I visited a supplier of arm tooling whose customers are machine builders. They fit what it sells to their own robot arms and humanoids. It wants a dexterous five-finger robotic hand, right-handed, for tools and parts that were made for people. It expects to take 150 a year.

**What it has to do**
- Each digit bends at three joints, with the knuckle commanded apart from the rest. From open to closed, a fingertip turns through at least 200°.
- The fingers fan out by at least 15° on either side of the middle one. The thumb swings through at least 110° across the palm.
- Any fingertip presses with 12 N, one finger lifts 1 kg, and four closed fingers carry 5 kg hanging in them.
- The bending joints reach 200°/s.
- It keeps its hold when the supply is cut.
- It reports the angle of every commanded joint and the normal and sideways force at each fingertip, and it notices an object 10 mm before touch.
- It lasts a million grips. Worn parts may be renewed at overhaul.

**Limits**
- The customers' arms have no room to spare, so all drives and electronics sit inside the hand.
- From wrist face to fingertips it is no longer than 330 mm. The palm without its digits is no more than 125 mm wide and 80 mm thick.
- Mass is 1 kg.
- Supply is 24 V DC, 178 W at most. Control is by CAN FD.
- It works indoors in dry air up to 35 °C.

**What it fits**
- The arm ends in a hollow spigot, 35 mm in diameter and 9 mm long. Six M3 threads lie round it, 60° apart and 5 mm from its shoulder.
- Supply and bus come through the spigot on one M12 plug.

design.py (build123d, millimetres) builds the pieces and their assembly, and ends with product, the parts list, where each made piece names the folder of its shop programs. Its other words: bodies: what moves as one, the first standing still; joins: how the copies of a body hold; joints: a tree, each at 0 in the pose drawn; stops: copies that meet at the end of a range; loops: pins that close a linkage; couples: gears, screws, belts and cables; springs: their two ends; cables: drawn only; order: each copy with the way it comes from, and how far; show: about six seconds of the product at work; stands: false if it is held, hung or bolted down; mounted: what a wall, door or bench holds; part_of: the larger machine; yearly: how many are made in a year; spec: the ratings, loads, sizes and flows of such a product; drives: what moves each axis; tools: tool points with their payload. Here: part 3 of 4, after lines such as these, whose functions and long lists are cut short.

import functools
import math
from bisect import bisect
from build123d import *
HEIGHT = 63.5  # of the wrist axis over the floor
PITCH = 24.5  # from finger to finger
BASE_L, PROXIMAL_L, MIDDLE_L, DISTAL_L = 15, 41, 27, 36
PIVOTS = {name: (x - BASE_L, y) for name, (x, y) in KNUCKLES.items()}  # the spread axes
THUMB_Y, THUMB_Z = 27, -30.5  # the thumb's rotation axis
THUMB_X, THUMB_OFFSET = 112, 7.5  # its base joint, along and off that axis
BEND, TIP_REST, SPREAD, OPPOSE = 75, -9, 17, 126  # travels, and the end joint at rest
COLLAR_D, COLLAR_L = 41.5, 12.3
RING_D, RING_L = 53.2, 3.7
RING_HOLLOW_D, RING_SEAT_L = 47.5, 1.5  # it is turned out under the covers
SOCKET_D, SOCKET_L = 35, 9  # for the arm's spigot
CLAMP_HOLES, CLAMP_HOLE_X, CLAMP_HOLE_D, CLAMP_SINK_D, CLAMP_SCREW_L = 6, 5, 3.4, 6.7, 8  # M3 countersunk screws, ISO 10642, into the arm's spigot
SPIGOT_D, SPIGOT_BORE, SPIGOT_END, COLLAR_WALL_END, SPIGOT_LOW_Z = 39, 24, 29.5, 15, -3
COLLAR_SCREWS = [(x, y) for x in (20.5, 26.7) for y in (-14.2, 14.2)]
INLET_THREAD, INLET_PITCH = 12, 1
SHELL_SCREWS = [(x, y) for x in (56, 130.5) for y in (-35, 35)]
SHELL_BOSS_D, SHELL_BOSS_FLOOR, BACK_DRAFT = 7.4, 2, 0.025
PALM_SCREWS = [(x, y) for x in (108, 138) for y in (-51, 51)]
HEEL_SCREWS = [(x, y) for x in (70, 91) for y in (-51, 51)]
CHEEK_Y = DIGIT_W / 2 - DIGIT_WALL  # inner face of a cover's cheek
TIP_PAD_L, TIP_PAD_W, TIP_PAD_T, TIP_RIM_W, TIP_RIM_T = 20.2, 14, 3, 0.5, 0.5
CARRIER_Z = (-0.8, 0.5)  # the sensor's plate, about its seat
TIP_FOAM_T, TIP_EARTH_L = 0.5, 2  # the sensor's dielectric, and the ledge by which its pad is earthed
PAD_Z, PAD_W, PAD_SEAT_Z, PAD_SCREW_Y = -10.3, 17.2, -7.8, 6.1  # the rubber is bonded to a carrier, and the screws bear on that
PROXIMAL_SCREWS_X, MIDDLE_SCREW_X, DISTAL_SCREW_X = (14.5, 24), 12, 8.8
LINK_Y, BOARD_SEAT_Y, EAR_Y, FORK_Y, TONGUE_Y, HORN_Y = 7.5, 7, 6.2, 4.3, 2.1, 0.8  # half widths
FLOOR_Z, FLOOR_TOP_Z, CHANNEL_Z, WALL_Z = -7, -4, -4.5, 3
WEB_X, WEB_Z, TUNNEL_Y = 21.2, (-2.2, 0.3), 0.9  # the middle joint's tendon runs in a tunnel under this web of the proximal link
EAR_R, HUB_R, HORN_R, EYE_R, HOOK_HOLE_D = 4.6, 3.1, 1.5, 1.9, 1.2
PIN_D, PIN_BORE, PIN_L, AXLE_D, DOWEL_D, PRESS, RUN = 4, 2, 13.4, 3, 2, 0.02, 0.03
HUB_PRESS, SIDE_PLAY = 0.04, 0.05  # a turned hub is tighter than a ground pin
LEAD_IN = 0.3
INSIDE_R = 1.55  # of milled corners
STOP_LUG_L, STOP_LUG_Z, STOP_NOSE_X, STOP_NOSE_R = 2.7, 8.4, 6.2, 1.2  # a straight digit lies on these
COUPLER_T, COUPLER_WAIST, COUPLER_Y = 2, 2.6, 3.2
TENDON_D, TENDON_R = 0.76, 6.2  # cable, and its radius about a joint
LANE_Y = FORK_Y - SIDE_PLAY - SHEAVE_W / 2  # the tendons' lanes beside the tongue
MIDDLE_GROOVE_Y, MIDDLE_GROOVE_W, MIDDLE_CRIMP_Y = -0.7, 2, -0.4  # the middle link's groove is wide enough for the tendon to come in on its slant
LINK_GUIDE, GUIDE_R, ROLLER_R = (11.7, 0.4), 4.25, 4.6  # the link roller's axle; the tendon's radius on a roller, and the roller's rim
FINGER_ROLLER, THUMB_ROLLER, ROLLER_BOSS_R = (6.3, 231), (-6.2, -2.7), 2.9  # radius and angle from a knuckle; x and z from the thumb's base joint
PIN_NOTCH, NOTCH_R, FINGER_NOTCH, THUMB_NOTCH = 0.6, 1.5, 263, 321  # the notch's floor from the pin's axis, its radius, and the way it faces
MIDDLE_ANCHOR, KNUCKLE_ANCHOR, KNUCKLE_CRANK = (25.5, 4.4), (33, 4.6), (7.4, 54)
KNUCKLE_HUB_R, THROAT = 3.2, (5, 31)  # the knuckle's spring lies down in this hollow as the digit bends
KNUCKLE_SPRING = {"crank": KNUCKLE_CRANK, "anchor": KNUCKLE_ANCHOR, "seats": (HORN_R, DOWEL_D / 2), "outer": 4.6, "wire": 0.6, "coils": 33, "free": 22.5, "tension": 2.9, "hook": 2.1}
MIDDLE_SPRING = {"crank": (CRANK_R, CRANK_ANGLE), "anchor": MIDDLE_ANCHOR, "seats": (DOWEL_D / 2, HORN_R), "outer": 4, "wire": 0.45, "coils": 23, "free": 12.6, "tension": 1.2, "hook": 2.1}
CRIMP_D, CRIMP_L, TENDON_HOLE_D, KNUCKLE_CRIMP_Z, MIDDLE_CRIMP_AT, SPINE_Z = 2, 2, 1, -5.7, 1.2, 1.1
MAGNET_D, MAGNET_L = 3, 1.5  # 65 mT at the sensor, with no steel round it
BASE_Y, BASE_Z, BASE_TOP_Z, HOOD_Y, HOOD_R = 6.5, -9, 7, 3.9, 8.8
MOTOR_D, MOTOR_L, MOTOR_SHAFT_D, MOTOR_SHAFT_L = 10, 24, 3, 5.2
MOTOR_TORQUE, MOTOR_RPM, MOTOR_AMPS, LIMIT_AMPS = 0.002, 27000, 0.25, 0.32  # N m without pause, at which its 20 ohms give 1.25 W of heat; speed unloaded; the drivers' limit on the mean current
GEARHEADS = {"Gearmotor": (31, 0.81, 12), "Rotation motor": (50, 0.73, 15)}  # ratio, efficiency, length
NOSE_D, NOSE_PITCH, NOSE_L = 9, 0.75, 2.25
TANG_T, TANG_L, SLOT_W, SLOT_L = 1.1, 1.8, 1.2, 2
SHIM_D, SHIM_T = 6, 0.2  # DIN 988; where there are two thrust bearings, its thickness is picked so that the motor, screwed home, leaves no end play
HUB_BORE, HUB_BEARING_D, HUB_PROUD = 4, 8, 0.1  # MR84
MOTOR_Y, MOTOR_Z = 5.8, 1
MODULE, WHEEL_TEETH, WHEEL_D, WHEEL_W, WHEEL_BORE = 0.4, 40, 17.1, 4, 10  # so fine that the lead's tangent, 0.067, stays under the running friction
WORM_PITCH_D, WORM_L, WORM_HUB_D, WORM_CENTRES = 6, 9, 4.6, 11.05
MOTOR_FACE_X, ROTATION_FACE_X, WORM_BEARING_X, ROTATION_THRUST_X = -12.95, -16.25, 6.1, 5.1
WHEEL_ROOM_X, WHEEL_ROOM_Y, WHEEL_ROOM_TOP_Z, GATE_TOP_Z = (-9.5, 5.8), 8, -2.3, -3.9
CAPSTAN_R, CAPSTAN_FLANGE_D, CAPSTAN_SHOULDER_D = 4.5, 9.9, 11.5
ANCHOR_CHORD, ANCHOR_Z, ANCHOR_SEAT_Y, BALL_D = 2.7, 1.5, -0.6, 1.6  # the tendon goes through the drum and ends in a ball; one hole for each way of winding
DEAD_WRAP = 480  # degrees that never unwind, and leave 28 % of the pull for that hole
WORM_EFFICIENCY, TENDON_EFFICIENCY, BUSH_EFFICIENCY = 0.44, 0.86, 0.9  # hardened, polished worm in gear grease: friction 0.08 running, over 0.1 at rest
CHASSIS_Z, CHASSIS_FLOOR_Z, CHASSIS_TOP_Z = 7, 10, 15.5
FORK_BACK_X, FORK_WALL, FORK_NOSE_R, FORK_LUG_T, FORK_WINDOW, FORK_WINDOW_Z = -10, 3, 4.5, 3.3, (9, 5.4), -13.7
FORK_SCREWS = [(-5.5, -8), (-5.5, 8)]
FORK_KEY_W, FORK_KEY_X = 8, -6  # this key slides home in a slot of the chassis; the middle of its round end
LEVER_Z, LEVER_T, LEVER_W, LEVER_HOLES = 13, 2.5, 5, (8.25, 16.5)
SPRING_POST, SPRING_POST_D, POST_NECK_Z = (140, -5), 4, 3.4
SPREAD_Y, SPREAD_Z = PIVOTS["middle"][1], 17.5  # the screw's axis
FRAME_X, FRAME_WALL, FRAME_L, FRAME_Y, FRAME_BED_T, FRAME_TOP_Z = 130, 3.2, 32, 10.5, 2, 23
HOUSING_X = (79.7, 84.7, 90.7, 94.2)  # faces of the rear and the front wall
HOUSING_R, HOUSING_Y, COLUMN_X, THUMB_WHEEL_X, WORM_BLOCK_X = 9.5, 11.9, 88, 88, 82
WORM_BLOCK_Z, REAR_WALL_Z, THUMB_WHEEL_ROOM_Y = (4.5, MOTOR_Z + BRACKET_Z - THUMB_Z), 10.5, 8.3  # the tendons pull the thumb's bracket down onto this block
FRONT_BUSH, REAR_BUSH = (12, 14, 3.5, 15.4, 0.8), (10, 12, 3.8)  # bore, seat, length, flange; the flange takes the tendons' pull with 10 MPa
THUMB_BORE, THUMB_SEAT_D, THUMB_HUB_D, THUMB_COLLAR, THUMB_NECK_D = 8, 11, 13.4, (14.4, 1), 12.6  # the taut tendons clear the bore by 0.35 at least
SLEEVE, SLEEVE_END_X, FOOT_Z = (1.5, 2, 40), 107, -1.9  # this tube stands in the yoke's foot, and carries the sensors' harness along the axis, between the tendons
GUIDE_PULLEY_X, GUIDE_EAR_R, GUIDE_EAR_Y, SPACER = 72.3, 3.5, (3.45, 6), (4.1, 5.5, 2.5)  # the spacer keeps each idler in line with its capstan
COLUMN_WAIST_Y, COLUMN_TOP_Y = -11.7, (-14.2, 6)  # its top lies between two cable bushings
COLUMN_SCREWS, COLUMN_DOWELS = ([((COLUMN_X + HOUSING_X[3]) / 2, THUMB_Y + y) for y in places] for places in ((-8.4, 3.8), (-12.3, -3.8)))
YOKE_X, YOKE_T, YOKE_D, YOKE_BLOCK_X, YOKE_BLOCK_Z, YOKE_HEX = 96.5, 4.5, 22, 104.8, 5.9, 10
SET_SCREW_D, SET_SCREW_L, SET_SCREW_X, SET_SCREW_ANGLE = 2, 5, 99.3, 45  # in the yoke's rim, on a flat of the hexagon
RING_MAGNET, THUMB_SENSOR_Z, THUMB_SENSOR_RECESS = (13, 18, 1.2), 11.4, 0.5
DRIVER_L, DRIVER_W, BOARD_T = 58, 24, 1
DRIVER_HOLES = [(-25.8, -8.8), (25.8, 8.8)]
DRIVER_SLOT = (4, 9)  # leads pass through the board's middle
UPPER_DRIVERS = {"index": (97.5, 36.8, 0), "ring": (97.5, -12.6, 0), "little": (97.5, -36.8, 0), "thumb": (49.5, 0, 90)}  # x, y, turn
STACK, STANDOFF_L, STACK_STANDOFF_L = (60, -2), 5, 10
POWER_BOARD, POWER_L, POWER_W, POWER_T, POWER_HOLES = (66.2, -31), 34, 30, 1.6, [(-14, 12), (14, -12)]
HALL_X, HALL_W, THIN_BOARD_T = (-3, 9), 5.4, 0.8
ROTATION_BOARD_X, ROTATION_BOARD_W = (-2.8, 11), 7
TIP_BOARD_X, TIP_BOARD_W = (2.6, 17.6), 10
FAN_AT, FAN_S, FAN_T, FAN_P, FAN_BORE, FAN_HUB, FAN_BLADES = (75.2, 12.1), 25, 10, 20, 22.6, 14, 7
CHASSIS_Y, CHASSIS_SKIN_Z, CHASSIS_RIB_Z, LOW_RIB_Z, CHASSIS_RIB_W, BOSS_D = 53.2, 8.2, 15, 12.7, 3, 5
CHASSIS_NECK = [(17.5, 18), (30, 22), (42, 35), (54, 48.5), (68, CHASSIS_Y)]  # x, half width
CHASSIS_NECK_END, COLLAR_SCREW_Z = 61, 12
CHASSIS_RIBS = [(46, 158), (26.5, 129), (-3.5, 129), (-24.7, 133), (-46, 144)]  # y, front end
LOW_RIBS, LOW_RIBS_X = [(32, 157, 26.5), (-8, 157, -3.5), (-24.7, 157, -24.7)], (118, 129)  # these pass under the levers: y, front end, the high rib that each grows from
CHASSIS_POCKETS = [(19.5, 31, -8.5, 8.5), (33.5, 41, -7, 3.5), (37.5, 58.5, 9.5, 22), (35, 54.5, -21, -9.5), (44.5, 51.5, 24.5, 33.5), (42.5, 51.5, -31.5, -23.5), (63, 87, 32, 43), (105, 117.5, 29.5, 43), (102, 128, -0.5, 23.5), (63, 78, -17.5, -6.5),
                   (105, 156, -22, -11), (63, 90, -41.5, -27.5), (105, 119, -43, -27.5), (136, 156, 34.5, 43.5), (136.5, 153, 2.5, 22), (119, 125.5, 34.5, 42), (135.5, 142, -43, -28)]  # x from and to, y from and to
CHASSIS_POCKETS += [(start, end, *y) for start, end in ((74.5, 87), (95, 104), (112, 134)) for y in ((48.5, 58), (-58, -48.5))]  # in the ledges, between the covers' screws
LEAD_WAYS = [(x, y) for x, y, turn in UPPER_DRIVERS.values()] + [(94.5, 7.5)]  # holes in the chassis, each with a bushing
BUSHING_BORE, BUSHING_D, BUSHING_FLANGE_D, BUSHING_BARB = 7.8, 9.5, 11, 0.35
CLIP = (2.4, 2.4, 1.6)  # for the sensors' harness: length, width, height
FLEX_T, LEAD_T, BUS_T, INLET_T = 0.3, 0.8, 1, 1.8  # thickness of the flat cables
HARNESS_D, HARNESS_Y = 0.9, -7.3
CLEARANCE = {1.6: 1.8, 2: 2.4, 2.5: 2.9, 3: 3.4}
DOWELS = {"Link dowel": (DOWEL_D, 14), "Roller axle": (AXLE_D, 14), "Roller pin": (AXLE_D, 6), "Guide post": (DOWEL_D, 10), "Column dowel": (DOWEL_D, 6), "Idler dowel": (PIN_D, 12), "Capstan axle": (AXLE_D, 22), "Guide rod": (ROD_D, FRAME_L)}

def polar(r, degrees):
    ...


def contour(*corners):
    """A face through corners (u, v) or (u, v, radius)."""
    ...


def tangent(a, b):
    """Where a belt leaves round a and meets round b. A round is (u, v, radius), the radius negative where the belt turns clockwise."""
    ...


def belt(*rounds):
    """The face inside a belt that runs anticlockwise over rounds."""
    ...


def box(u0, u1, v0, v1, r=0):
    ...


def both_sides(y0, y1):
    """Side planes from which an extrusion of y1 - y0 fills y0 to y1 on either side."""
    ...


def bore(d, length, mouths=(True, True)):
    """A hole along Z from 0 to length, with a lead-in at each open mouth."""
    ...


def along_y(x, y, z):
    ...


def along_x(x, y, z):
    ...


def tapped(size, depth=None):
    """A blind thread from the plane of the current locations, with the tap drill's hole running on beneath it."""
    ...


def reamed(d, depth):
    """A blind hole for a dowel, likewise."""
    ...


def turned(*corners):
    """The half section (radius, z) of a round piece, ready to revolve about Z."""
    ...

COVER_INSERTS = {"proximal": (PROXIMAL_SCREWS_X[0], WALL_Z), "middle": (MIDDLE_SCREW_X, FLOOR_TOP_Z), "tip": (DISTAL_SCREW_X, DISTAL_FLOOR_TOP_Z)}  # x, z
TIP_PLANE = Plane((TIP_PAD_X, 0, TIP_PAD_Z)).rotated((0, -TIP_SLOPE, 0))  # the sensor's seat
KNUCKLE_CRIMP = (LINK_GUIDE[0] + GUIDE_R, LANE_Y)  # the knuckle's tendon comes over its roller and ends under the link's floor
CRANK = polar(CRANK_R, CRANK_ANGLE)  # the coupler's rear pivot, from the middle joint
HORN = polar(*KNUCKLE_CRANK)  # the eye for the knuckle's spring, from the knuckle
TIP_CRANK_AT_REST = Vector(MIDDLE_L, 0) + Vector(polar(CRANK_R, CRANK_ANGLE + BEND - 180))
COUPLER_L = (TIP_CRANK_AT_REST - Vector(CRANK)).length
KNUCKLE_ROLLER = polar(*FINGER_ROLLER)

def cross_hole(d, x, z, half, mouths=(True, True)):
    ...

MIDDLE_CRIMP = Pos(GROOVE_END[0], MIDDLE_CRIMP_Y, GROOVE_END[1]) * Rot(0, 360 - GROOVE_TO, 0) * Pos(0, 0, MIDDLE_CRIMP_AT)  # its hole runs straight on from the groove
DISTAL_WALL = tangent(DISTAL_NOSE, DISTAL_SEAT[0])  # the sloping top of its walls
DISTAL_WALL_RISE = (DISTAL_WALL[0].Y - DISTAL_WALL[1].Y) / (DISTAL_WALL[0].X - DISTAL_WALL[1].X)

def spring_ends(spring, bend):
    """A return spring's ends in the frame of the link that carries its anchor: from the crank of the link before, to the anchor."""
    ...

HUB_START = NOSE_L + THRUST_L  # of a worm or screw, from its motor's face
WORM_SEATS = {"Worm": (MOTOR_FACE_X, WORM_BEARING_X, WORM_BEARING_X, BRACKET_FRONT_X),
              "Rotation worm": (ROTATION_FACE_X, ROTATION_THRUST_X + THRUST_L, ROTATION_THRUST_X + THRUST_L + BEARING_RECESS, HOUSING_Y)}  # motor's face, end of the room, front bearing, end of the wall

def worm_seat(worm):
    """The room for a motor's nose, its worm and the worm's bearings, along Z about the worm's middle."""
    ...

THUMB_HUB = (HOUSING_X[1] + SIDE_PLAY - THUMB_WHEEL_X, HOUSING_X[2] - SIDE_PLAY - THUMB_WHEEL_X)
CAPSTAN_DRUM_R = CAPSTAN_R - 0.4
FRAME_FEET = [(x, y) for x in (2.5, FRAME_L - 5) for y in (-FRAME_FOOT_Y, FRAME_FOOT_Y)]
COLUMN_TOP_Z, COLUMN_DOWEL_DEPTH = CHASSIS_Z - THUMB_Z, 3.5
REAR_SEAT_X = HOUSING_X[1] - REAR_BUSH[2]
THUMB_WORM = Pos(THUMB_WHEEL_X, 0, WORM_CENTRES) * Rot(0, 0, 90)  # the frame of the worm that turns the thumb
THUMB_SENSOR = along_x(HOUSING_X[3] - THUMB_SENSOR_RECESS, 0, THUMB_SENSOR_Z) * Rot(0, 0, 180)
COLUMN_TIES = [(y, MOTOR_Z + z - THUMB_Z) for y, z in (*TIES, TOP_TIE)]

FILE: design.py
def make_thumb_housing():
    """About the rotation axis, at the hand's X."""
    rear, slot_rear, slot_front, front = HOUSING_X
    (low, high), (flare, crest), top = WORM_BLOCK_Z, COLUMN_TOP_Y, COLUMN_TOP_Z
    ear_top, ear_low = TENDON_R + GUIDE_EAR_R, TENDON_R - GUIDE_EAR_R
    with BuildPart() as housing:
        extrude(Plane.XZ * contour((rear, -7.5), (slot_rear, -7.5), (slot_rear, low), (slot_front, low), (slot_front, -HOUSING_R), (front, -HOUSING_R), (front, top), (COLUMN_X, top), (COLUMN_X, high), (WORM_BLOCK_X, high),
                                   (WORM_BLOCK_X, REAR_WALL_Z), (rear, REAR_WALL_Z)), amount=17, both=True)
        extrude(Plane.YZ.offset(rear) * belt((0, 0, HOUSING_R), (HOUSING_Y, low, 0), (HOUSING_Y, top - 8, 0), (crest + 5.1, top - 1.5, -5.1), (crest, top, 0), (flare, top, 0), (flare, top - 5, 0), (COLUMN_WAIST_Y - 6, top - 11, -6),
                                             (ROTATION_FACE_X, high, 0), (ROTATION_FACE_X, low, 0)), amount=front - rear, mode=Mode.INTERSECT)
        extrude(Plane.YZ.offset(rear) * box(-WHEEL_ROOM_Y, WHEEL_ROOM_Y, REAR_WALL_Z, high + 3, INSIDE_R), amount=COLUMN_X - rear, mode=Mode.SUBTRACT)  # for the tendon drives' wheels
        with BuildSketch(*both_sides(*GUIDE_EAR_Y)):  # ears for the tendons' guide pulleys
            add(contour((rear, ear_low), (rear, ear_top), (GUIDE_PULLEY_X - GUIDE_EAR_R, ear_top, GUIDE_EAR_R), (GUIDE_PULLEY_X - GUIDE_EAR_R, ear_low, GUIDE_EAR_R)))
        extrude(amount=GUIDE_EAR_Y[1] - GUIDE_EAR_Y[0])
        add(cross_hole(PIN_D - PRESS, GUIDE_PULLEY_X, TENDON_R, GUIDE_EAR_Y[1], (True, False)), mode=Mode.SUBTRACT)
        extrude(Plane.XY.offset(WORM_CENTRES + WHEEL_ROOM_TOP_Z) * box(slot_rear, slot_front, -THUMB_WHEEL_ROOM_Y, THUMB_WHEEL_ROOM_Y, 2.6), amount=-5, mode=Mode.SUBTRACT)
        add(THUMB_WORM * along_x(0, 0, 0) * worm_seat("Rotation worm"), mode=Mode.SUBTRACT)
        add(along_x(slot_front, 0, 0) * bore(FRONT_BUSH[1], front - slot_front, (False, True)), mode=Mode.SUBTRACT)
        add(along_x(REAR_SEAT_X, 0, 0) * bore(REAR_BUSH[1], slot_front - REAR_SEAT_X, (False, False)), mode=Mode.SUBTRACT)
        add(along_x(slot_rear, 0, 0) * bore(FRONT_BUSH[1], slot_front - slot_rear, (False, False)), mode=Mode.SUBTRACT)
        add(along_x(rear, 0, 0) * bore(THUMB_BORE, 3, (False, False)), mode=Mode.SUBTRACT)
        start, end = ROTATION_BOARD_X
        extrude(THUMB_SENSOR * box(start - 0.05, end + 0.05, -ROTATION_BOARD_W / 2 - 0.05, ROTATION_BOARD_W / 2 + 0.05, INSIDE_R), amount=THUMB_SENSOR_RECESS, mode=Mode.SUBTRACT)
        with Locations(*[along_x(front, y, z) for y, z in COLUMN_TIES]):
            Hole(CLEARANCE[2] / 2, front - COLUMN_X)
        with Locations(*[(x, y - THUMB_Y, top) for x, y in COLUMN_SCREWS]):
            add(tapped(2.5), mode=Mode.SUBTRACT)
        with Locations(*[(x, y - THUMB_Y, top) for x, y in COLUMN_DOWELS]):
            add(reamed(DOWEL_D - PRESS, COLUMN_DOWEL_DEPTH), mode=Mode.SUBTRACT)
    return housing.part

THUMB_SHAFT_X = (REAR_SEAT_X + 0.2, THUMB_WHEEL_X + THUMB_HUB[0], THUMB_WHEEL_X + THUMB_HUB[1], HOUSING_X[3] + FRONT_BUSH[4], YOKE_X, YOKE_X + YOKE_T)  # rear journal, wheel's seat, front journal, collar, hexagon, end
HEX_CORNERS_D, HEX_TURN = YOKE_HEX / math.cos(math.radians(30)), SET_SCREW_ANGLE - 30


def make_thumb_shaft():
    start, seat, journal, collar, spigot, end = THUMB_SHAFT_X
    rear, r, front, rim, neck, corner = (d / 2 for d in (REAR_BUSH[0], THUMB_SEAT_D, FRONT_BUSH[0], THUMB_COLLAR[0], THUMB_NECK_D, HEX_CORNERS_D))
    with BuildPart() as shaft:
        revolve(turned((0, start), (rear - LEAD_IN, start), (rear, start + LEAD_IN), (rear, seat), (r - LEAD_IN, seat), (r, seat + LEAD_IN), (r, journal), (front, journal), (front, collar), (rim, collar),
                       (rim, collar + THUMB_COLLAR[1]), (neck, collar + THUMB_COLLAR[1]), (neck, spigot), (corner, spigot), (corner, end - 1), (corner - 1, end), (0, end)), Axis.Z)
        with BuildSketch(Plane.XY.offset(spigot)):
            Circle(neck)
            RegularPolygon((YOKE_HEX - RUN) / 2, 6, major_radius=False, mode=Mode.SUBTRACT)
        extrude(amount=YOKE_T, mode=Mode.SUBTRACT)
        add(Pos(0, 0, start) * bore(THUMB_BORE, end - start, (False, True)), mode=Mode.SUBTRACT)
    return shaft.part


def about_thumb_joint(*place):
    """A place in the frame of the straight thumb, as it lies in the yoke."""
    return tuple(Vector(THUMB_X, THUMB_OFFSET) + Vector(place).rotate(Axis.Z, BEND))[:2]


THUMB_HORN, YOKE_ROLLER = about_thumb_joint(*HORN), (THUMB_X + THUMB_ROLLER[0], THUMB_OFFSET + THUMB_ROLLER[1])
SET_SCREW_AXIS = Pos(SET_SCREW_X, 0, 0) * Rot(-SET_SCREW_ANGLE, 0, 0)


def make_thumb_yoke():
    """About the rotation axis, Z toward the base joint. The link's lug stops on the sloping top of its block; the roller lies on the tongue's other side."""
    face, r = YOKE_X + YOKE_T, INSIDE_R
    crest, arch = about_thumb_joint(0, STOP_LUG_Z + 0.5), YOKE_ROLLER[1] - ROLLER_BOSS_R
    with BuildPart() as yoke:
        extrude(Plane.XZ.offset(TONGUE_Y) * belt((face, arch + r, 0), (face + r, arch, -r), (face + 2 * r, FOOT_Z, 0), (SLEEVE_END_X, FOOT_Z, 0), (SLEEVE_END_X + r, arch - 0.6, -r), (THUMB_X, THUMB_OFFSET, KNUCKLE_HUB_R),
                                                 (*about_thumb_joint(*polar(*THROAT)), -r), (*THUMB_HORN, HORN_R), (*about_thumb_joint(r, STOP_LUG_Z - 1), -r), (*crest, 0), (face, crest[1], 0)), amount=-TONGUE_Y - BASE_Y)
        with BuildSketch(Plane.XZ.offset(-BASE_Y)):
            add([box(YOKE_BLOCK_X, 120, FOOT_Z, 18), box(face, YOKE_BLOCK_X, FOOT_Z, YOKE_BLOCK_Z)])
        extrude(amount=BASE_Y - TONGUE_Y, mode=Mode.SUBTRACT)
        with BuildSketch(*both_sides(HORN_Y, TONGUE_Y)):
            with Locations(THUMB_HORN):
                Circle(HORN_R + 1)
        extrude(amount=TONGUE_Y - HORN_Y, mode=Mode.SUBTRACT)
        with BuildSketch(Plane.YZ.offset(YOKE_X)):
            Circle(YOKE_D / 2)
        extrude(amount=YOKE_T)
        with BuildSketch(Plane.YZ.offset(YOKE_X)):
            RegularPolygon(YOKE_HEX / 2, 6, major_radius=False, rotation=HEX_TURN)
        extrude(amount=YOKE_T + r, mode=Mode.SUBTRACT)
        with Locations(along_x(SLEEVE_END_X, 0, 0)):
            Hole(SLEEVE[1] / 2 + 0.025, YOKE_T)
        with BuildSketch(Plane.YZ.offset(YOKE_X)):  # groove for the ring magnet
            Circle(RING_MAGNET[1] / 2 + 0.05)
            Circle(RING_MAGNET[0] / 2 - 0.05, mode=Mode.SUBTRACT)
        extrude(amount=RING_MAGNET[2], mode=Mode.SUBTRACT)
        with Locations(SET_SCREW_AXIS * Pos(0, 0, YOKE_D / 2)):
            Hole(SET_SCREW_D / 2, YOKE_D / 2)
        add([cross_hole(PIN_D - PRESS, THUMB_X, THUMB_OFFSET, TONGUE_Y), cross_hole(AXLE_D - PRESS, *YOKE_ROLLER, TONGUE_Y, (True, False))], mode=Mode.SUBTRACT)
        add(along_y(THUMB_HORN[0], 0, THUMB_HORN[1]) * Solid.make_cylinder(HOOK_HOLE_D / 2, 4, Plane.XY.offset(-2)), mode=Mode.SUBTRACT)
    return yoke.part


# ---- Wrist and chassis

CLAMP_ANGLES = [360 * k / CLAMP_HOLES for k in range(CLAMP_HOLES)]
CLAMP_SEATS = [Rot(angle, 0, 0) * along_y(CLAMP_HOLE_X, COLLAR_D / 2, 0) for angle in CLAMP_ANGLES]


def make_wrist_collar():
    r, spigot = COLLAR_D / 2, SPIGOT_D / 2
    with BuildPart() as collar:
        revolve(contour((0, SOCKET_D / 2 + 0.5), (0.5, SOCKET_D / 2), (SOCKET_L, SOCKET_D / 2), (SOCKET_L, INLET_THREAD / 2), (COLLAR_WALL_END, INLET_THREAD / 2), (COLLAR_WALL_END, SPIGOT_BORE / 2), (SPIGOT_END, SPIGOT_BORE / 2),
                        (SPIGOT_END, spigot - 0.5), (SPIGOT_END - 0.5, spigot), (COLLAR_L, spigot), (COLLAR_L, r), (0.5, r), (0, r - 0.5)), Axis.X)
        extrude(Plane.XY.offset(CHASSIS_Z) * box(CHASSIS_NECK[0][0] - 0.1, SPIGOT_END + 1, -r, r), amount=r, mode=Mode.SUBTRACT)  # the chassis' seat
        extrude(Plane.XY.offset(SPIGOT_LOW_Z) * box(CHASSIS_NECK[0][0] - 0.1, SPIGOT_END + 1, -r, r), amount=-r, mode=Mode.SUBTRACT)  # lightening, and room for the inlet's lead
        with Locations(*[(x, y, CHASSIS_Z) for x, y in COLLAR_SCREWS]):
            add(tapped(3), mode=Mode.SUBTRACT)
        with Locations(*CLAMP_SEATS):
            CounterSinkHole(CLAMP_HOLE_D / 2, CLAMP_SINK_D / 2, 5, 90)
    return collar.part


def make_wrist_ring():
    with BuildPart() as ring:
        revolve(turned((0, 0), (RING_D / 2 - 0.4, 0), (RING_D / 2, 0.4), (RING_D / 2, RING_L - 0.4), (RING_D / 2 - 0.4, RING_L), (0, RING_L)), Axis.Z)
        add([bore(SPIGOT_D + 0.1, RING_SEAT_L, (False, True)), Pos(0, 0, RING_SEAT_L) * bore(RING_HOLLOW_D, RING_L - RING_SEAT_L, (False, False))], mode=Mode.SUBTRACT)
    return ring.part


def on_board(frame, points):
    return [tuple((frame * Pos(*p)).position)[:2] for p in points]


DRIVER_FRAMES = {name: Pos(x, y, CHASSIS_TOP_Z) * Rot(0, 0, turn) for name, (x, y, turn) in UPPER_DRIVERS.items()}
DRIVER_FRAMES["middle"] = Pos(*STACK, CHASSIS_Z - STANDOFF_L) * Rot(180, 0, 0)
DRIVER_FRAMES["turn and spread"] = DRIVER_FRAMES["middle"] * Pos(0, 0, BOARD_T + STACK_STANDOFF_L)
POWER_FRAME = Pos(*POWER_BOARD, CHASSIS_Z - STANDOFF_L) * Rot(180, 0, 0)
DRIVER_BOSSES = [p for name in UPPER_DRIVERS for p in on_board(DRIVER_FRAMES[name], DRIVER_HOLES)]
STANDOFF_HOLES = on_board(DRIVER_FRAMES["middle"], DRIVER_HOLES) + on_board(POWER_FRAME, POWER_HOLES)
FORK_HOLES = [(x + u, y + v) for x, y in PIVOTS.values() for u, v in FORK_SCREWS]
FRAME_HOLES = [(FRAME_X + x, SPREAD_Y + y) for x, y in FRAME_FEET]
FAN_HOLES = [(FAN_AT[0] + side * FAN_P / 2, FAN_AT[1] - side * FAN_P / 2) for side in (-1, 1)]
CHASSIS_THREADS = {2: [*DRIVER_BOSSES, *STANDOFF_HOLES, *FRAME_HOLES, SPRING_POST], 2.5: SHELL_SCREWS + FAN_HOLES}
CHASSIS_HOLES = {2: PALM_SCREWS + HEEL_SCREWS, 2.5: FORK_HOLES + COLUMN_SCREWS, 3: COLLAR_SCREWS}


def make_chassis():
    rib = CHASSIS_RIB_W / 2
    index, middle, ring, little = (x + FORK_NOSE_R for x, y in PIVOTS.values())
    outline = contour(*[(x, -y, 3) for x, y in CHASSIS_NECK], (142, -CHASSIS_Y, 6), (little, -2 * PITCH + 1, 3), (little, -PITCH, 2), (ring, -PITCH, 2), (ring, 0, 2), (middle, 0, 2), (middle, PITCH, 2), (index, PITCH, 2), (index, 2 * PITCH - 2, 3),
                      (150, CHASSIS_Y, 6), *[(x, y, 3) for x, y in CHASSIS_NECK[::-1]])
    with BuildPart() as chassis:
        extrude(Plane.XY.offset(CHASSIS_Z) * outline, amount=CHASSIS_FLOOR_Z - CHASSIS_Z)
        with BuildSketch(Plane.XY.offset(CHASSIS_FLOOR_Z)):  # the thick neck and the ribs
            add(box(0, CHASSIS_NECK_END, -CHASSIS_RIBS[0][0] - rib, CHASSIS_RIBS[0][0] + rib))
            add([box(CHASSIS_NECK_END - 5, end, y - rib, y + rib, 1) for y, end in CHASSIS_RIBS])
            add([box(x - BOSS_D / 2, x + BOSS_D / 2, y, middle) for x, y in DRIVER_BOSSES for middle, _ in CHASSIS_RIBS if 2 < abs(y - middle) < 4 and x > CHASSIS_NECK_END])
            add(outline, mode=Mode.INTERSECT)
        extrude(amount=CHASSIS_RIB_Z - CHASSIS_FLOOR_Z)
        with BuildSketch(Plane.XY.offset(CHASSIS_FLOOR_Z)):
            add([box(LOW_RIBS_X[0], end, y - rib, y + rib, 1) for y, end, root in LOW_RIBS])
            add([box(*LOW_RIBS_X, *sorted((y, root))) for y, end, root in LOW_RIBS if y != root])
            add(box(SPRING_POST[0] - BOSS_D / 2, SPRING_POST[0] + BOSS_D / 2, LOW_RIBS[1][0], SPRING_POST[1]))
        extrude(amount=LOW_RIB_Z - CHASSIS_FLOOR_Z)
        with BuildSketch(Plane.XY.offset(CHASSIS_FLOOR_Z)):
            with Locations(*DRIVER_BOSSES, SPRING_POST):
                Circle(BOSS_D / 2)
            with Locations(*SHELL_SCREWS):
                Circle(SHELL_BOSS_D / 2)
        extrude(amount=CHASSIS_TOP_Z - CHASSIS_FLOOR_Z)
        with BuildSketch(Plane.XY.offset(CHASSIS_SKIN_Z)):
            add([box(*pocket, 3.1) for pocket in CHASSIS_POCKETS])
        extrude(amount=CHASSIS_TOP_Z - CHASSIS_SKIN_Z, mode=Mode.SUBTRACT)
        with BuildSketch(Plane.XY.offset(CHASSIS_FLOOR_Z)):
            with Locations(UPPER_DRIVERS["thumb"][:2]):
                Circle(BUSHING_FLANGE_D / 2 + 0.5)
        extrude(amount=CHASSIS_TOP_Z - CHASSIS_FLOOR_Z, mode=Mode.SUBTRACT)
        with BuildSketch(Plane.XY.offset(COLLAR_SCREW_Z)):
            with Locations(*[((a[0] + b[0]) / 2, a[1]) for a, b in zip(COLLAR_SCREWS, COLLAR_SCREWS[2:])]):
                SlotCenterToCenter(COLLAR_SCREWS[2][0] - COLLAR_SCREWS[0][0], 6.4)
        extrude(amount=CHASSIS_TOP_Z - COLLAR_SCREW_Z, mode=Mode.SUBTRACT)
        with BuildSketch(Plane.XY.offset(CHASSIS_Z)):
            with Locations(FAN_AT):
                Circle(FAN_BORE / 2)
            with Locations(*LEAD_WAYS):
                Circle(BUSHING_D / 2)
            with Locations(*[(x + FORK_KEY_X + 10, y) for x, y in PIVOTS.values()]):  # each fork's key slides in from the front
                SlotCenterToCenter(20, FORK_KEY_W)
        extrude(amount=CHASSIS_TOP_Z - CHASSIS_Z, mode=Mode.SUBTRACT)
        for d, places in ((2, CHASSIS_THREADS[2]), (2.5, CHASSIS_THREADS[2.5]), (DOWEL_D + RUN, COLUMN_DOWELS), *((CLEARANCE[size], places) for size, places in CHASSIS_HOLES.items())):
            with Locations(*[(x, y, CHASSIS_TOP_Z) for x, y in places]):
                Hole(d / 2, CHASSIS_TOP_Z - CHASSIS_Z)
    return chassis.part


# ---- Boards, bare


def bare_board(outline, thickness, holes=()):
    with BuildPart() as board:
        extrude(outline, amount=thickness)
        if holes:
            with Locations(*[(x, y, thickness) for x, y in holes]):
                Hole(1.1)
    return board.part


def make_driver_board():
    with BuildPart() as board:
        add(bare_board(box(-DRIVER_L / 2, DRIVER_L / 2, -DRIVER_W / 2, DRIVER_W / 2, 1), BOARD_T, DRIVER_HOLES))
        with BuildSketch():
            RectangleRounded(*DRIVER_SLOT, 1)
        extrude(amount=BOARD_T, mode=Mode.SUBTRACT)
    return board.part


def make_power_board():
    return bare_board(box(-POWER_L / 2, POWER_L / 2, -POWER_W / 2, POWER_W / 2, 1), POWER_T, POWER_HOLES)


def make_hall_board():
    """Its origin lies under the sensor."""
    return bare_board(box(*HALL_X, -HALL_W / 2, HALL_W / 2, 1.5), THIN_BOARD_T)


def make_rotation_board():
    """Its origin lies under the sensor, beside the yoke's ring magnet."""
    return bare_board(box(*ROTATION_BOARD_X, -ROTATION_BOARD_W / 2, ROTATION_BOARD_W / 2, 1.5), THIN_BOARD_T)


def make_tip_board():
    return bare_board(box(*TIP_BOARD_X, -TIP_BOARD_W / 2, TIP_BOARD_W / 2, 1.5), THIN_BOARD_T)


# ---- Bought parts


def revolved(*corners):
    with BuildPart() as part:
        revolve(turned(*corners), Axis.Z)
    return part.part


def tube(inside, outside, length):
    return revolved((inside / 2, 0), (outside / 2, 0), (outside / 2, length), (inside / 2, length))


def dowel(d, length):
    return revolved((0, 0), (0.4 * d, 0), (d / 2, 0.1 * d), (d / 2, length - 0.1 * d), (0.4 * d, length), (0, length))


def socket_screw(d, length, head_d, head_h, key, shoulder=(0, 0)):
    """The head stands on z = 0; a shoulder (diameter, length) lies between head and thread."""
    neck = [(d / 2, -shoulder[1]), (shoulder[0] / 2, -shoulder[1]), (shoulder[0] / 2, 0)] if shoulder[1] else [(d / 2, 0)]
    with BuildPart() as screw:
        revolve(turned((0, -length), (0.38 * d, -length), (d / 2, 0.12 * d - length), *neck, (head_d / 2, 0), (head_d / 2, 0.9 * head_h), (0.46 * head_d, head_h), (0, head_h)), Axis.Z)
        with BuildSketch(Plane.XY.offset(head_h)):
            RegularPolygon(key / 2, 6, major_radius=False)
        extrude(amount=-0.55 * head_h, mode=Mode.SUBTRACT)
    return screw.part


def cap_screw(d, length):
    """ISO 4762."""
    head_d, key = {1.6: (3, 1.5), 2: (3.8, 1.5), 2.5: (4.5, 2), 3: (5.5, 2.5)}[d]
    return socket_screw(d, length, head_d, d, key)


def make_cover_screw():
    """Pan head, 2.2 x 9.5, thread-forming."""
    with BuildPart() as screw:
        revolve(turned((0, -9.5), (0.2, -9.5), (1.1, -7.7), (1.1, 0), (2.1, 0), (2.1, 1), (1.4, 1.8), (0, 1.8)), Axis.Z)
        with BuildSketch(Plane.XY.offset(1.8)):
            Rectangle(2, 0.5)
            Rectangle(0.5, 2)
        extrude(amount=-0.9, mode=Mode.SUBTRACT)
    return screw.part


def make_wrist_screw():
    """ISO 10642 M3; the top of its head lies on z = 0."""
    head, r = CLAMP_SINK_D / 2, 1.5
    with BuildPart() as screw:
        revolve(turned((0, -CLAMP_SCREW_L), (r - 0.35, -CLAMP_SCREW_L), (r, 0.35 - CLAMP_SCREW_L), (r, r - head), (head, 0), (0, 0)), Axis.Z)
        with BuildSketch():
            RegularPolygon(1, 6, major_radius=False)
        extrude(amount=-1.2, mode=Mode.SUBTRACT)
    return screw.part


def make_set_screw():
    r = SET_SCREW_D / 2
    with BuildPart() as screw:
        revolve(turned((0, -SET_SCREW_L), (r - 0.25, -SET_SCREW_L), (r, 0.25 - SET_SCREW_L), (r, 0), (0, 0)), Axis.Z)
        with BuildSketch():
            RegularPolygon(0.45, 6, major_radius=False)
        extrude(amount=-2, mode=Mode.SUBTRACT)
    return screw.part


def standoff(length):
    """M2, male and female; the stud points to -Z."""
    with BuildPart() as part:
        with BuildSketch():
            RegularPolygon(2, 6, major_radius=False)
        extrude(amount=length)
        Cylinder(1, 3, align=(Align.CENTER, Align.CENTER, Align.MAX))
        with Locations((0, 0, length)):
            Hole(1, 4)
    return part.part


def outer_ring(bore_d, d, width):
    """With the balls and cage."""
    inside = (bore_d + 0.3 * (d - bore_d)) / 2 + 0.05
    return revolved((inside, 0), (d / 2 - 0.1, 0), (d / 2, 0.1), (d / 2, width), (inside, width))


def inner_ring(bore_d, d, width):
    return tube(bore_d, bore_d + 0.3 * (d - bore_d), width)


def make_ball_stop():
    with BuildPart() as ball:
        Sphere(BALL_D / 2)
        Hole(TENDON_D / 2)
    return ball.part


def make_spring_post():
    """M2; its collar stands on z = 0."""
    r, top = SPRING_POST_D / 2, POST_NECK_Z + 2
    with BuildPart() as post:
        revolve(turned((0, -LEVER_T), (1, -LEVER_T), (1, 0), (r, 0), (r, POST_NECK_Z - 0.5), (1, POST_NECK_Z - 0.5), (1, POST_NECK_Z + 0.5), (r, POST_NECK_Z + 0.5), (r, top), (0, top)), Axis.Z)
        with BuildSketch(Plane.XY.offset(top)):
            RegularPolygon(0.75, 6, major_radius=False)
        extrude(amount=-1, mode=Mode.SUBTRACT)
    return post.part


def make_cable_bushing():
    """The flange lies on z = 0; two barbs spring out under the chassis."""
    r, wall, catch = BUSHING_BORE / 2, BUSHING_D / 2 - 0.05, CHASSIS_Z - CHASSIS_FLOOR_Z - 0.05
    with BuildPart() as bushing:
        revolve(turned((r, catch - 1, 0.3), (wall, catch - 1), (wall, 0), (BUSHING_FLANGE_D / 2, 0), (BUSHING_FLANGE_D / 2, 1), (r, 1, 0.8)), Axis.Z)
        for side in (-1, 1):
            extrude(Plane.YZ * contour((side * (wall - 0.3), catch - 1), (side * (BUSHING_D / 2 + BUSHING_BARB), catch), (side * (wall - 0.3), catch)), amount=1, both=True)
        with Locations((-1.25, 0, 0), (1.25, 0, 0)):
            Box(0.5, BUSHING_FLANGE_D, 1 - catch, align=(Align.CENTER, Align.CENTER, Align.MAX), mode=Mode.SUBTRACT)
    return bushing.part


def make_cable_clip():
    length, width, height = CLIP
    with BuildPart() as clip:
        extrude(box(-length / 2, length / 2, -width / 2, width / 2, 0.4), amount=height)
        with BuildSketch(Plane.YZ):
            with Locations((0, height / 2)):
                Circle(HARNESS_D / 2)
                Rectangle(0.6 * HARNESS_D, height, align=(Align.CENTER, Align.MIN))
        extrude(amount=length, both=True, mode=Mode.SUBTRACT)
    return clip.part


def motor_length(piece):
    return MOTOR_L + GEARHEADS[piece][2]


def gearmotor(piece):
    """Its mounting face lies on z = 0."""
    r, shaft, head, tail = MOTOR_D / 2, MOTOR_SHAFT_D / 2 + 0.02, -GEARHEADS[piece][2], -motor_length(piece)
    with BuildPart() as motor:
        revolve(turned((0, tail), (r - 0.4, tail), (r, tail + 0.4), (r, head - 0.3), (r - 0.3, head), (r, head + 0.3), (r, 0), (NOSE_D / 2, 0), (NOSE_D / 2, NOSE_L), (shaft, NOSE_L), (shaft, -2), (0, -2)), Axis.Z)
    return motor.part


def make_gearmotor_shaft():
    with BuildPart() as shaft:
        revolve(turned((0, -1.95), (MOTOR_SHAFT_D / 2, -1.95), (MOTOR_SHAFT_D / 2, NOSE_L + MOTOR_SHAFT_L), (0, NOSE_L + MOTOR_SHAFT_L)), Axis.Z)
        with BuildSketch(Plane.XY.offset(NOSE_L + MOTOR_SHAFT_L)):
            Circle(MOTOR_SHAFT_D)
            Rectangle(2 * MOTOR_SHAFT_D, TANG_T, mode=Mode.SUBTRACT)
        extrude(amount=-TANG_L, mode=Mode.SUBTRACT)
    return shaft.part


def make_inlet_socket():
    r = INLET_THREAD / 2
    with BuildPart() as socket:
        revolve(turned((4.2, -8), (r, -8), (r, 7), (4, 7), (4, 9), (0, 9), (0, -2), (4.2, -2)), Axis.Z)
        with BuildSketch():
            RegularPolygon(7, 6, major_radius=False)
        extrude(amount=-2)
        with BuildSketch(Plane.XY.offset(-2)):
            with PolarLocations(2.5, 4, 45):
                Circle(0.5)
        extrude(amount=-5)
    return socket.part


def make_fan_frame():
    with BuildPart() as frame:
        with BuildSketch():
            RectangleRounded(FAN_S, FAN_S, 2)
            Circle(FAN_BORE / 2, mode=Mode.SUBTRACT)
        extrude(amount=FAN_T)
        with BuildSketch():  # the motor's base on three struts
            Circle(FAN_HUB / 2)
            with PolarLocations(FAN_BORE / 2 - 2.3, 3):
                Rectangle(6, 2.4)
        extrude(amount=1.8)
        with Locations((0, 0, FAN_T)):
            with GridLocations(FAN_P, FAN_P, 2, 2):
                CounterBoreHole(1.4, 2.35, 1)
    return frame.part


def make_fan_rotor():
    with BuildPart() as rotor:
        revolve(turned((0, 1.85), (FAN_HUB / 2, 1.85), (FAN_HUB / 2, FAN_T - 0.5, 0.6), (0, FAN_T - 0.5)), Axis.Z)
        with Locations((0, 0, FAN_T / 2 + 0.7)):
            with PolarLocations(FAN_HUB / 2 + 1.4, FAN_BLADES):
                Box(4.4, 0.6, 7, rotation=(35, 0, 0))
    return rotor.part


# ---- Putting it together

HAND = Pos(0, 0, HEIGHT) * Rot(0, 0, -90)
PALM = Location()
UP, DOWN, AHEAD, BACK, LEFT, RIGHT = (0, 0, 1), (0, 0, -1), (1, 0, 0), (-1, 0, 0), (0, 1, 0), (0, -1, 0)
SIDES = (1, -1)
PLACES, BODIES = {}, {"palm": []}
JOINS, JOINTS, STOPS, LOOPS, COUPLES, SPRINGS, DRIVES, TOOLS, CABLES, ORDER = ([] for _ in range(10))


def spot(frame, point=(0, 0, 0)):
    return [round(v, 4) for v in (HAND * frame * Pos(*point)).position]


def heading(frame, way):
    return [round(v, 6) for v in (HAND * frame * Pos(*way)).position - (HAND * frame).position]


def fit(piece, body, place, *held):
    """Places a copy on a body and gives its name; held is the copy that it is joined to, and how."""
    PLACES.setdefault(piece, []).append(HAND * place)
    name = f"{piece}-{len(PLACES[piece])}"
    BODIES.setdefault(body, []).append(name)
    if held:
        JOINS.append([name, *held])
    return name


def put(copies, frame=None, way=UP, travel=30):
    step = {"put": [copies] if isinstance(copies, str) else list(copies)}
    return step if frame is None else {**step, "from": heading(frame, way), "travel": travel}


def put_round(copies, frame, *moves):
    return {**put(copies), "path": [heading(frame, move) for move in moves]}


def group(name, *steps):
    ORDER.append({"group": name, "steps": list(steps)})
    return "@" + name


def hinge(name, on, moves, frame, axis=LEFT, span=None):
    JOINTS.append({"name": name, "type": "hinge", "on": on, "moves": moves, "at": spot(frame), "axis": heading(frame, axis), **({"range": list(span)} if span else {})})


def close_loop(a, b, frame, axis=LEFT):
    LOOPS.append({"between": [a, b], "at": spot(frame), "axis": heading(frame, axis)})


def run(body, frame, *points):
    return [(body, Vector(spot(frame, point))) for point in points]


def cable(d, finish, points, taut=False):
    """A taut cable keeps to its longer spans, a slack one rounds each corner evenly."""
    spans = [q - p if taut else (q - p).normalized() for (_, p), (_, q) in zip(points, points[1:])]
    ways = [spans[0], *(a + b for a, b in zip(spans, spans[1:])), spans[-1]]
    CABLES.append({"d": d, "finish": finish, "through": [[body, list(p), [round(v, 4) for v in way.normalized()]] for (body, p), way in zip(points, ways)]})


def arc(centre, r, y, *angles):
    return [(centre[0] + polar(r, a)[0], y, centre[1] + polar(r, a)[1]) for a in angles]


def wrap(before, sheave, after, y):
    """Points of a tendon on a sheave, between two others; each is a round, as for a belt."""
    start, end = (math.degrees(math.atan2(p.Y - sheave[1], p.X - sheave[0])) for p in (tangent(before, sheave)[1], tangent(sheave, after)[0]))
    sweep = (end - start) % math.copysign(360, sheave[2])
    count = math.ceil(abs(sweep) / 20)
    return arc(sheave, abs(sheave[2]), y, *(start + sweep * k / count for k in range(count + 1)))


def either_side(frame, side):
    """A frame whose Z runs out along the Y of frame, to one side or the other."""
    return frame * Rot(90 - 90 * side, 0, 0) * along_y(0, 0, 0)


def bearing(piece, place, body, shaft):
    """Both rings: the outer lies in its seat in the palm, the inner is pressed on its shaft."""
    return [fit(piece, "palm", place), fit(piece + " race", body, place, shaft, "press")]


def crosswise(piece, body, frame, at, *held):
    """Places a pin across a link, centred on it."""
    length = DOWELS[piece][1] if piece in DOWELS else PIN_L
    return fit(piece, body, frame * along_y(at[0], -length / 2, at[1]), *held)


def screws(piece, body, frame, places, z, turn=0):
    return [fit(piece, body, frame * Pos(x, y, z) * Rot(turn, 0, 0)) for x, y in places]


def hook_spring(piece, frame, ends, on, moves):
    start, end = ends
    way = (end - start).normalized()
    place = frame * Plane(start, x_dir=Vector(UP).cross(way), z_dir=way).location
    spring = fit(piece, moves, place)
    SPRINGS.append({"copy": spring, "from": [on, spot(frame, start)], "to": [moves, spot(frame, end)]})
    return put(spring, place, LEFT, 15)


def motor_unit(name, piece, face, body):
    """A gearmotor with the thrust bearing that lies on its nose. Gives the motor's two parts and the group."""
    motor = [fit(piece, "palm", face), fit(piece + " shaft", body, face)]
    thrust = fit("Thrust bearing", body, face * Pos(0, 0, NOSE_L))
    return motor, group(f"{name} motor", put(motor), put(thrust, face, UP, 10))


def worm_drive(name, frame, piece="Gearmotor", kind="Worm"):
    """A gearmotor with its worm and the worm's bearings, about the worm's middle. Gives the motor's two parts, the worm and the steps."""
    body, (face, _, bearing_x, _) = f"{name} worm", WORM_SEATS[kind]
    motor, unit = motor_unit(name, piece, frame * along_x(face, 0, 0), body)
    worm, rear = fit(kind, body, frame * along_x(0, 0, 0)), frame * along_x(face + HUB_START + HUB_PROUD, 0, 0)
    rings = (("Shim", ROTATION_THRUST_X - SHIM_T), ("Thrust bearing", ROTATION_THRUST_X)) if kind == "Rotation worm" else ()
    spindle = group(body, put(worm), put(bearing("Hub bearing", rear, body, worm), frame, BACK, 5), *(put(fit(ring, body, frame * along_x(x, 0, 0)), frame, AHEAD, 8) for ring, x in rings),
                    put(bearing("Worm bearing", frame * along_x(bearing_x, 0, 0), body, worm), frame, AHEAD, 5))
    hinge(body, "palm", body, frame, AHEAD)
    return motor, worm, [put(spindle, frame, BACK, 30), put(unit, frame, BACK, 10)]


def gearmotor_torque(piece):
    ratio, efficiency, _ = GEARHEADS[piece]
    return MOTOR_TORQUE * ratio * efficiency


def rating(piece, efficiency, lever=1.0):
    """What a worm drive gives at its joint: N m without pause and at the current limit, and degrees a second unloaded."""
    torque = gearmotor_torque(piece) * WHEEL_TEETH * WORM_EFFICIENCY * lever * efficiency
    return {"rated": math.floor(100 * torque) / 100, "peak": math.floor(100 * torque * LIMIT_AMPS / MOTOR_AMPS) / 100, "speed": math.floor(6 * MOTOR_RPM / GEARHEADS[piece][0] / WHEEL_TEETH / lever)}


WORM_ZERO = (0, -WORM_CENTRES)
HALF_TOOTH = Rot(0, 0, 180 / WHEEL_TEETH)  # brings a gap under the worm
ANCHOR_ANGLE = math.degrees(math.acos(ANCHOR_CHORD / CAPSTAN_DRUM_R))  # where the tendon comes out of the drum
STOP_BALL_Y = ANCHOR_SEAT_Y + math.sqrt(BALL_D**2 - TENDON_HOLE_D**2) / 2
TENDON_RATING = rating("Gearmotor", TENDON_EFFICIENCY, TENDON_R / CAPSTAN_R)  # 169 N on the tendon at the joint


def tendon_unit(digit, frame, joints, leaves, bend=0):
    """Two worm drives in one bracket. Each tendon leaves its capstan at an angle, under or behind it; the knuckle's drive lies on the side of its lane."""
    bracket = fit("Motor bracket", "palm", frame)
    steps, tails, hub = [put(bracket)], [], frame * Pos(0, 0, -WORM_CENTRES)
    drums = [put(fit("Drum guard", "palm", hub * Rot(90, 0, leaves[0] - 270)))]
    for side, joint, leave, wound in zip(SIDES[::-1] if digit == "thumb" else SIDES, joints, leaves, (DEAD_WRAP + round(bend * TENDON_R / CAPSTAN_R), DEAD_WRAP)):
        body, start = f"{joint} capstan", leave - wound
        place = either_side(hub * Rot(0, ANCHOR_ANGLE - start, 0), side) * Rot(0, 0, 90 - 90 * side)
        motor, worm, motor_steps = worm_drive(joint, frame * Pos(0, side * MOTOR_Y, 0))
        capstan = fit("Capstan", body, place)
        wheel = fit("Worm wheel", body, either_side(hub, side) * Pos(0, 0, MOTOR_Y) * HALF_TOOTH, capstan, "press")
        ball = fit("Ball stop", body, place * along_y(side * ANCHOR_CHORD, STOP_BALL_Y, ANCHOR_Z))
        hinge(body, "palm", body, hub)
        COUPLES.append({"follows": body, "drive": joint, "ratio": TENDON_R / CAPSTAN_R, "cable": True})
        COUPLES.append({"follows": f"{joint} worm", "drive": body, "ratio": -WHEEL_TEETH, "between": [worm, wheel]})
        DRIVES.append({"joint": joint, "by": motor, **TENDON_RATING})
        steps += motor_steps
        drums.append(put(group(body, put(capstan), put(wheel, place, UP, 8), put(ball, place, LEFT, 6)), place, UP, 6))
        turns = lambda *angles: [point for angle in angles for point in arc(WORM_ZERO, CAPSTAN_R, side * (ANCHOR_Z + TENDON_D * angle / 360), start + angle)]
        anchor = run(body, place, *[(side * ANCHOR_CHORD, y, ANCHOR_Z) for y in (STOP_BALL_Y, -1.6, -2.9)]) + run(body, frame, *turns(*range(40, wound - 30, 40)))
        tails.append(anchor + run("palm", frame, *turns(wound)))
    axle = crosswise("Capstan axle", "palm", frame, WORM_ZERO, bracket, "press")  # it is driven out again to change a tendon
    return group(f"{digit} drive", *steps, put(group(f"{digit} capstans", *drums), frame, DOWN, 20), put(axle, frame, LEFT, 25)), tails


FLEX_Y = (LINK_Y + CHEEK_Y) / 2  # along the proximal link the harness' wires lie side by side, between link and cover
IN_CLIP = [(x, 0, CLIP[2] / 2) for x in (1.8, 1.2, -1.2, -1.8)]

DISTAL_CLIP = Pos(19.5, -(FORK_Y + LINK_Y) / 2, DISTAL_WALL[0].Y + (19.5 - DISTAL_WALL[0].X) * DISTAL_WALL_RISE) * Rot(0, -math.degrees(math.atan(DISTAL_WALL_RISE)), 0)


def digit(name, root, base_body, base, source, bend=0):
    """Three links on a base; its tendons come from a round in the base's frame. Gives the steps for the links, those that follow once the tendons are threaded, the driven joints, and the ends of tendons and harness."""
    middle = root * Pos(PROXIMAL_L, 0, 0)
    distal = middle * Pos(MIDDLE_L, 0, 0) * Rot(0, TIP_REST, 0)
    first, second, third, tie = (f"{name} {part}" for part in ("proximal", "middle", "distal", "coupler"))
    thumb = name == "thumb"
    lean = BEND - bend if thumb else 0  # of the proximal link in the base's frame
    stem, roller = root * Rot(0, lean, 0), (*THUMB_ROLLER, GUIDE_R) if thumb else (*KNUCKLE_ROLLER, -GUIDE_R)
    links = [fit("Proximal link", first, root), fit("Middle link", second, middle), fit("Distal link", third, distal)]
    joints = [f"{name} {joint}" for joint in ("knuckle", "middle joint", "end joint")]
    hinge(joints[0], base_body, first, root, span=(-bend, BEND - bend))
    hinge(joints[1], first, second, middle, span=(0, BEND))
    hinge(joints[2], second, third, distal, span=(0, BEND))
    STOPS.extend({"joint": joints[0], "at": angle, "between": [links[0], base]} for angle in ((-bend,) if thumb else (0, BEND)))
    STOPS.append({"joint": joints[2], "at": 0, "between": [links[2], links[1]]})

    pins, seats, sensors = [], [], []
    for frame, body, tongue, housing, ears in ((root, base_body, base, first, links[0]), (middle, second, links[1], first, links[0]), (distal, second, links[1], third, links[2])):
        if frame is root:
            pin = fit("Knuckle pin", body, stem * along_y(0, -PIN_L / 2, 0) * Rot(0, 0, -(THUMB_NOTCH if thumb else FINGER_NOTCH)), tongue, "press")
        else:
            pin = crosswise("Joint pin", body, frame, (0, 0), tongue, "press")
        pins.append(put(pin, frame, RIGHT if frame is root else LEFT, 16))
        for side in SIDES:
            place = either_side(frame, side) * Pos(0, 0, EAR_Y)
            seats.append(put(fit("Knuckle bush" if frame is root else "Joint bush", housing, place, ears, "press"), place, UP, 6))
        if housing == first:
            magnet = fit("Magnet", body, frame * along_y(0, PIN_L / 2 - MAGNET_L, 0), pin, "glue")
            board = fit("Hall board", first, frame * along_y(0, BOARD_SEAT_Y, 0) * Rot(0, 0, 0 if frame is root else 180), links[0], "glue")
            sensors += [put(magnet, frame, LEFT, 5), put(board, frame, LEFT, 5)]
    in_lane = lambda frame, at, side: either_side(frame * Pos(at[0], 0, at[1]), -side) * Pos(0, 0, SIDE_PLAY - FORK_Y)
    pulley = put(fit("Pulley", base_body, in_lane(root, (0, 0), 1)), root, LEFT, 10)
    rollers = [put(fit("Knuckle roller", base_body, in_lane(stem, roller, -1)), stem, DOWN, 18), put(fit("Roller pin", base_body, in_lane(stem, roller, -1), base, "press"), stem, RIGHT, 12)]
    guide_pin, spring_pin = (crosswise(piece, first, root, at, links[0], "press") for piece, at in (("Roller axle", LINK_GUIDE), ("Link dowel", KNUCKLE_ANCHOR)))
    guides = [fit("Link roller", first, in_lane(root, LINK_GUIDE, 1), guide_pin, "press"), *([fit("Thumb sheave", first, in_lane(root, LINK_GUIDE, -1))] if thumb else [])]
    # A tendon comes with its capstan; its bare end is threaded through the open digit, the stop is swaged on outside, and the capstan draws it into its seat.
    crimps = [put(fit("Crimp", body, place), place, UP, 12) for body, place in ((first, root * Pos(*KNUCKLE_CRIMP, KNUCKLE_CRIMP_Z) * Rot(180, 0, 0)), (second, middle * MIDDLE_CRIMP))]

    reach = TIP_CRANK_AT_REST - Vector(CRANK)
    rod = middle * Pos(CRANK[0], 0, CRANK[1]) * Rot(0, -math.degrees(math.atan2(reach.Y, reach.X)), 0)
    rod_pins = [crosswise("Link dowel", tie, rod, (x, 0)) for x in (0, COUPLER_L)]
    plates = [fit("Coupler", tie, rod * along_y(0, side * COUPLER_Y - COUPLER_T / 2, 0)) for side in SIDES]
    JOINS.extend([plate, pin, "press"] for plate in plates for pin in rod_pins)
    hinge(tie, first, tie, rod)
    close_loop(tie, third, rod * Pos(COUPLER_L, 0, 0))
    springs = [hook_spring("Thumb spring" if thumb else "Knuckle spring", root, spring_ends(KNUCKLE_SPRING, bend), base_body, first), hook_spring("Return spring", middle, spring_ends(MIDDLE_SPRING, 0), tie, second)]

    seat = distal * TIP_PLANE.offset(CARRIER_Z[0]).location
    covers = []
    for piece, body, frame, (x, z) in zip(("Thumb cover" if thumb else "Proximal cover", "Tip cover", "Middle cover"), (first, third, second), (root, distal, middle), map(COVER_INSERTS.get, ("proximal", "tip", "middle"))):
        cover = fit(piece, body, frame)
        inserts = [fit("Cover insert", body, frame * Pos(x, side * PAD_SCREW_Y, z), cover, "glue") for side in SIDES]
        covers.append(put(group(f"{body} cover", put(cover), put(inserts, frame, DOWN, 14)), frame, UP, 22))
    pads = []
    for piece, rubber, body, frame, fixings in (("Proximal carrier", "Thumb pad" if thumb else "Proximal pad", first, root, zip(("Screw M1.6x14", "Screw M1.6x5"), PROXIMAL_SCREWS_X)),
                                                ("Middle carrier", "Middle pad", second, middle, [("Pad screw", MIDDLE_SCREW_X)]), ("Tip carrier", "Tip heel", third, distal, [("Pad screw", DISTAL_SCREW_X)])):
        carrier = fit(piece, body, frame)
        pads += [put(carrier, frame, DOWN, 12), put(fit(rubber, body, frame, carrier, "glue"), frame, DOWN, 8)]
        pads += [put(screws(screw, body, frame, [(x, side * PAD_SCREW_Y) for side in SIDES], PAD_SEAT_Z, 180), frame, DOWN, 18) for screw, x in fixings]
    tip_board = fit("Tip board", third, seat * Pos(0, 0, -THIN_BOARD_T), carrier, "glue")
    tip_foam = fit("Tip foam", third, seat * Pos(0, 0, -THIN_BOARD_T - TIP_FOAM_T), tip_board, "glue")
    tip_pad = fit("Tip pad", third, seat, carrier, "glue")
    TOOLS.append({"on": tip_pad, "at": spot(seat, (TIP_PAD_L / 2, 0, -TIP_PAD_T)), "payload_kg": 1})

    clip = fit("Cable clip", third, distal * DISTAL_CLIP, links[2], "glue")

    proximal = group(first, put(links[0]), *seats[:4], *(put(guide, root, UP, 14) for guide in guides), put([guide_pin, spring_pin], root, RIGHT, 16))
    end = group(third, put(links[2]), *seats[4:], put(clip, distal, UP, 10))
    steps = [pulley, put(proximal, root, AHEAD, 20), pins[0], *rollers, put(links[1], middle, AHEAD, 16), pins[1], put(plates, middle, UP, 16), put(rod_pins[0], rod, LEFT, 16), put(end, middle, AHEAD, 14), put(rod_pins[1], rod, LEFT, 16), pins[2]]
    dressing = [*crimps, *springs, *sensors, *covers, *pads, *(put(part, seat, DOWN, 6) for part in (tip_board, tip_foam, tip_pad))]

    on_stem = lambda u, v, r: (*tuple(Vector(u, v).rotate(Axis.Z, lean))[:2], r)
    on_link = lambda u, v, r: (*tuple(Vector(u, v).rotate(Axis.Z, -lean))[:2], r)
    drum, guide, sheave, groove = (0, 0, TENDON_R), (*LINK_GUIDE, -GUIDE_R), (*LINK_GUIDE, TENDON_R), (PROXIMAL_L, 0, TENDON_R)
    knuckle = run(base_body, stem, *wrap(source, drum, on_stem(*guide), LANE_Y)) + run(first, root, *wrap(drum, guide, (KNUCKLE_CRIMP[0], CHANNEL_Z, 0), LANE_Y), (*KNUCKLE_CRIMP, CHANNEL_Z), (*KNUCKLE_CRIMP, KNUCKLE_CRIMP_Z - CRIMP_L))
    second_tendon = run(base_body, stem, *wrap(source, roller, on_stem(*(sheave if thumb else groove)), -LANE_Y)) + (run(first, root, *wrap(on_link(*roller), sheave, groove, -LANE_Y)) if thumb else [])
    turn = wrap(sheave if thumb else roller, groove, (PROXIMAL_L + MIDDLE_CRIMP.position.X, MIDDLE_CRIMP.position.Z, 0), 0)
    slant = (LANE_Y + MIDDLE_CRIMP_Y) / (PROXIMAL_L - (sheave if thumb else roller)[0] + TENDON_R)
    second_tendon += run(second, root, *[(x, MIDDLE_CRIMP_Y - slant * math.dist((x, z), turn[-1][::2]), z) for x, _, z in turn]) + run(second, middle * MIDDLE_CRIMP, (0, 0, 0), (0, 0, CRIMP_L))

    y = HARNESS_Y
    cable(HARNESS_D, "amber film", run(third, seat, (6.7, 0, 0), (7.4, 0, 2.2)) + run(third, distal, (23, -0.2, -0.6), (25, -2.6, 0.4), (24, -5.2, 0.5)) + run(third, distal * DISTAL_CLIP, *IN_CLIP)
          + run(third, distal, (14.8, -6.1, 0), (11.2, -6.4, 2.6), (6.6, -7, 2.6), (0, y, 0)) + run(second, middle, (21, -7.2, 1.3), (15, -6.8, 2.2), (9.6, -7, 2.1), (5.5, y, 0.3))
          + run(first, middle, (0, y, 0), (-4.5, -7.5, 1.7), (-HALL_X[1] + 0.6, -FLEX_Y, 1)))
    for side, z in zip(SIDES, (0, 1)):
        cable(FLEX_T, "amber film", run(first, root, (PROXIMAL_L - HALL_X[1] + 0.6 * z, side * FLEX_Y, z), (WEB_X, side * FLEX_Y, 0), (HALL_X[1] - 0.6 * z, side * FLEX_Y, 0)))
    crossing = [(WEB_X + 1, FLEX_Y, 0), (WEB_X + 1, FLEX_Y, 2), (WEB_X + 1, FLEX_Y, 2.9), (WEB_X + 1, 6.9, 3.7), (WEB_X + 1, 4.6, 3.6), (WEB_X + 1, 3.4, 1.8), (WEB_X + 1, 1.6, 0.9)]  # four wires cross to the Hall boards, under the spring
    cable(FLEX_T, "amber film", run(first, root, *crossing, *[(u, -v, w) for u, v, w in crossing[::-1]]))
    return steps, dressing, joints[:2], [knuckle, second_tendon], run(first, root, (HALL_X[1] - 0.6, -FLEX_Y, 0), (4.5, -7.5, 0.6), (0, y, 0))
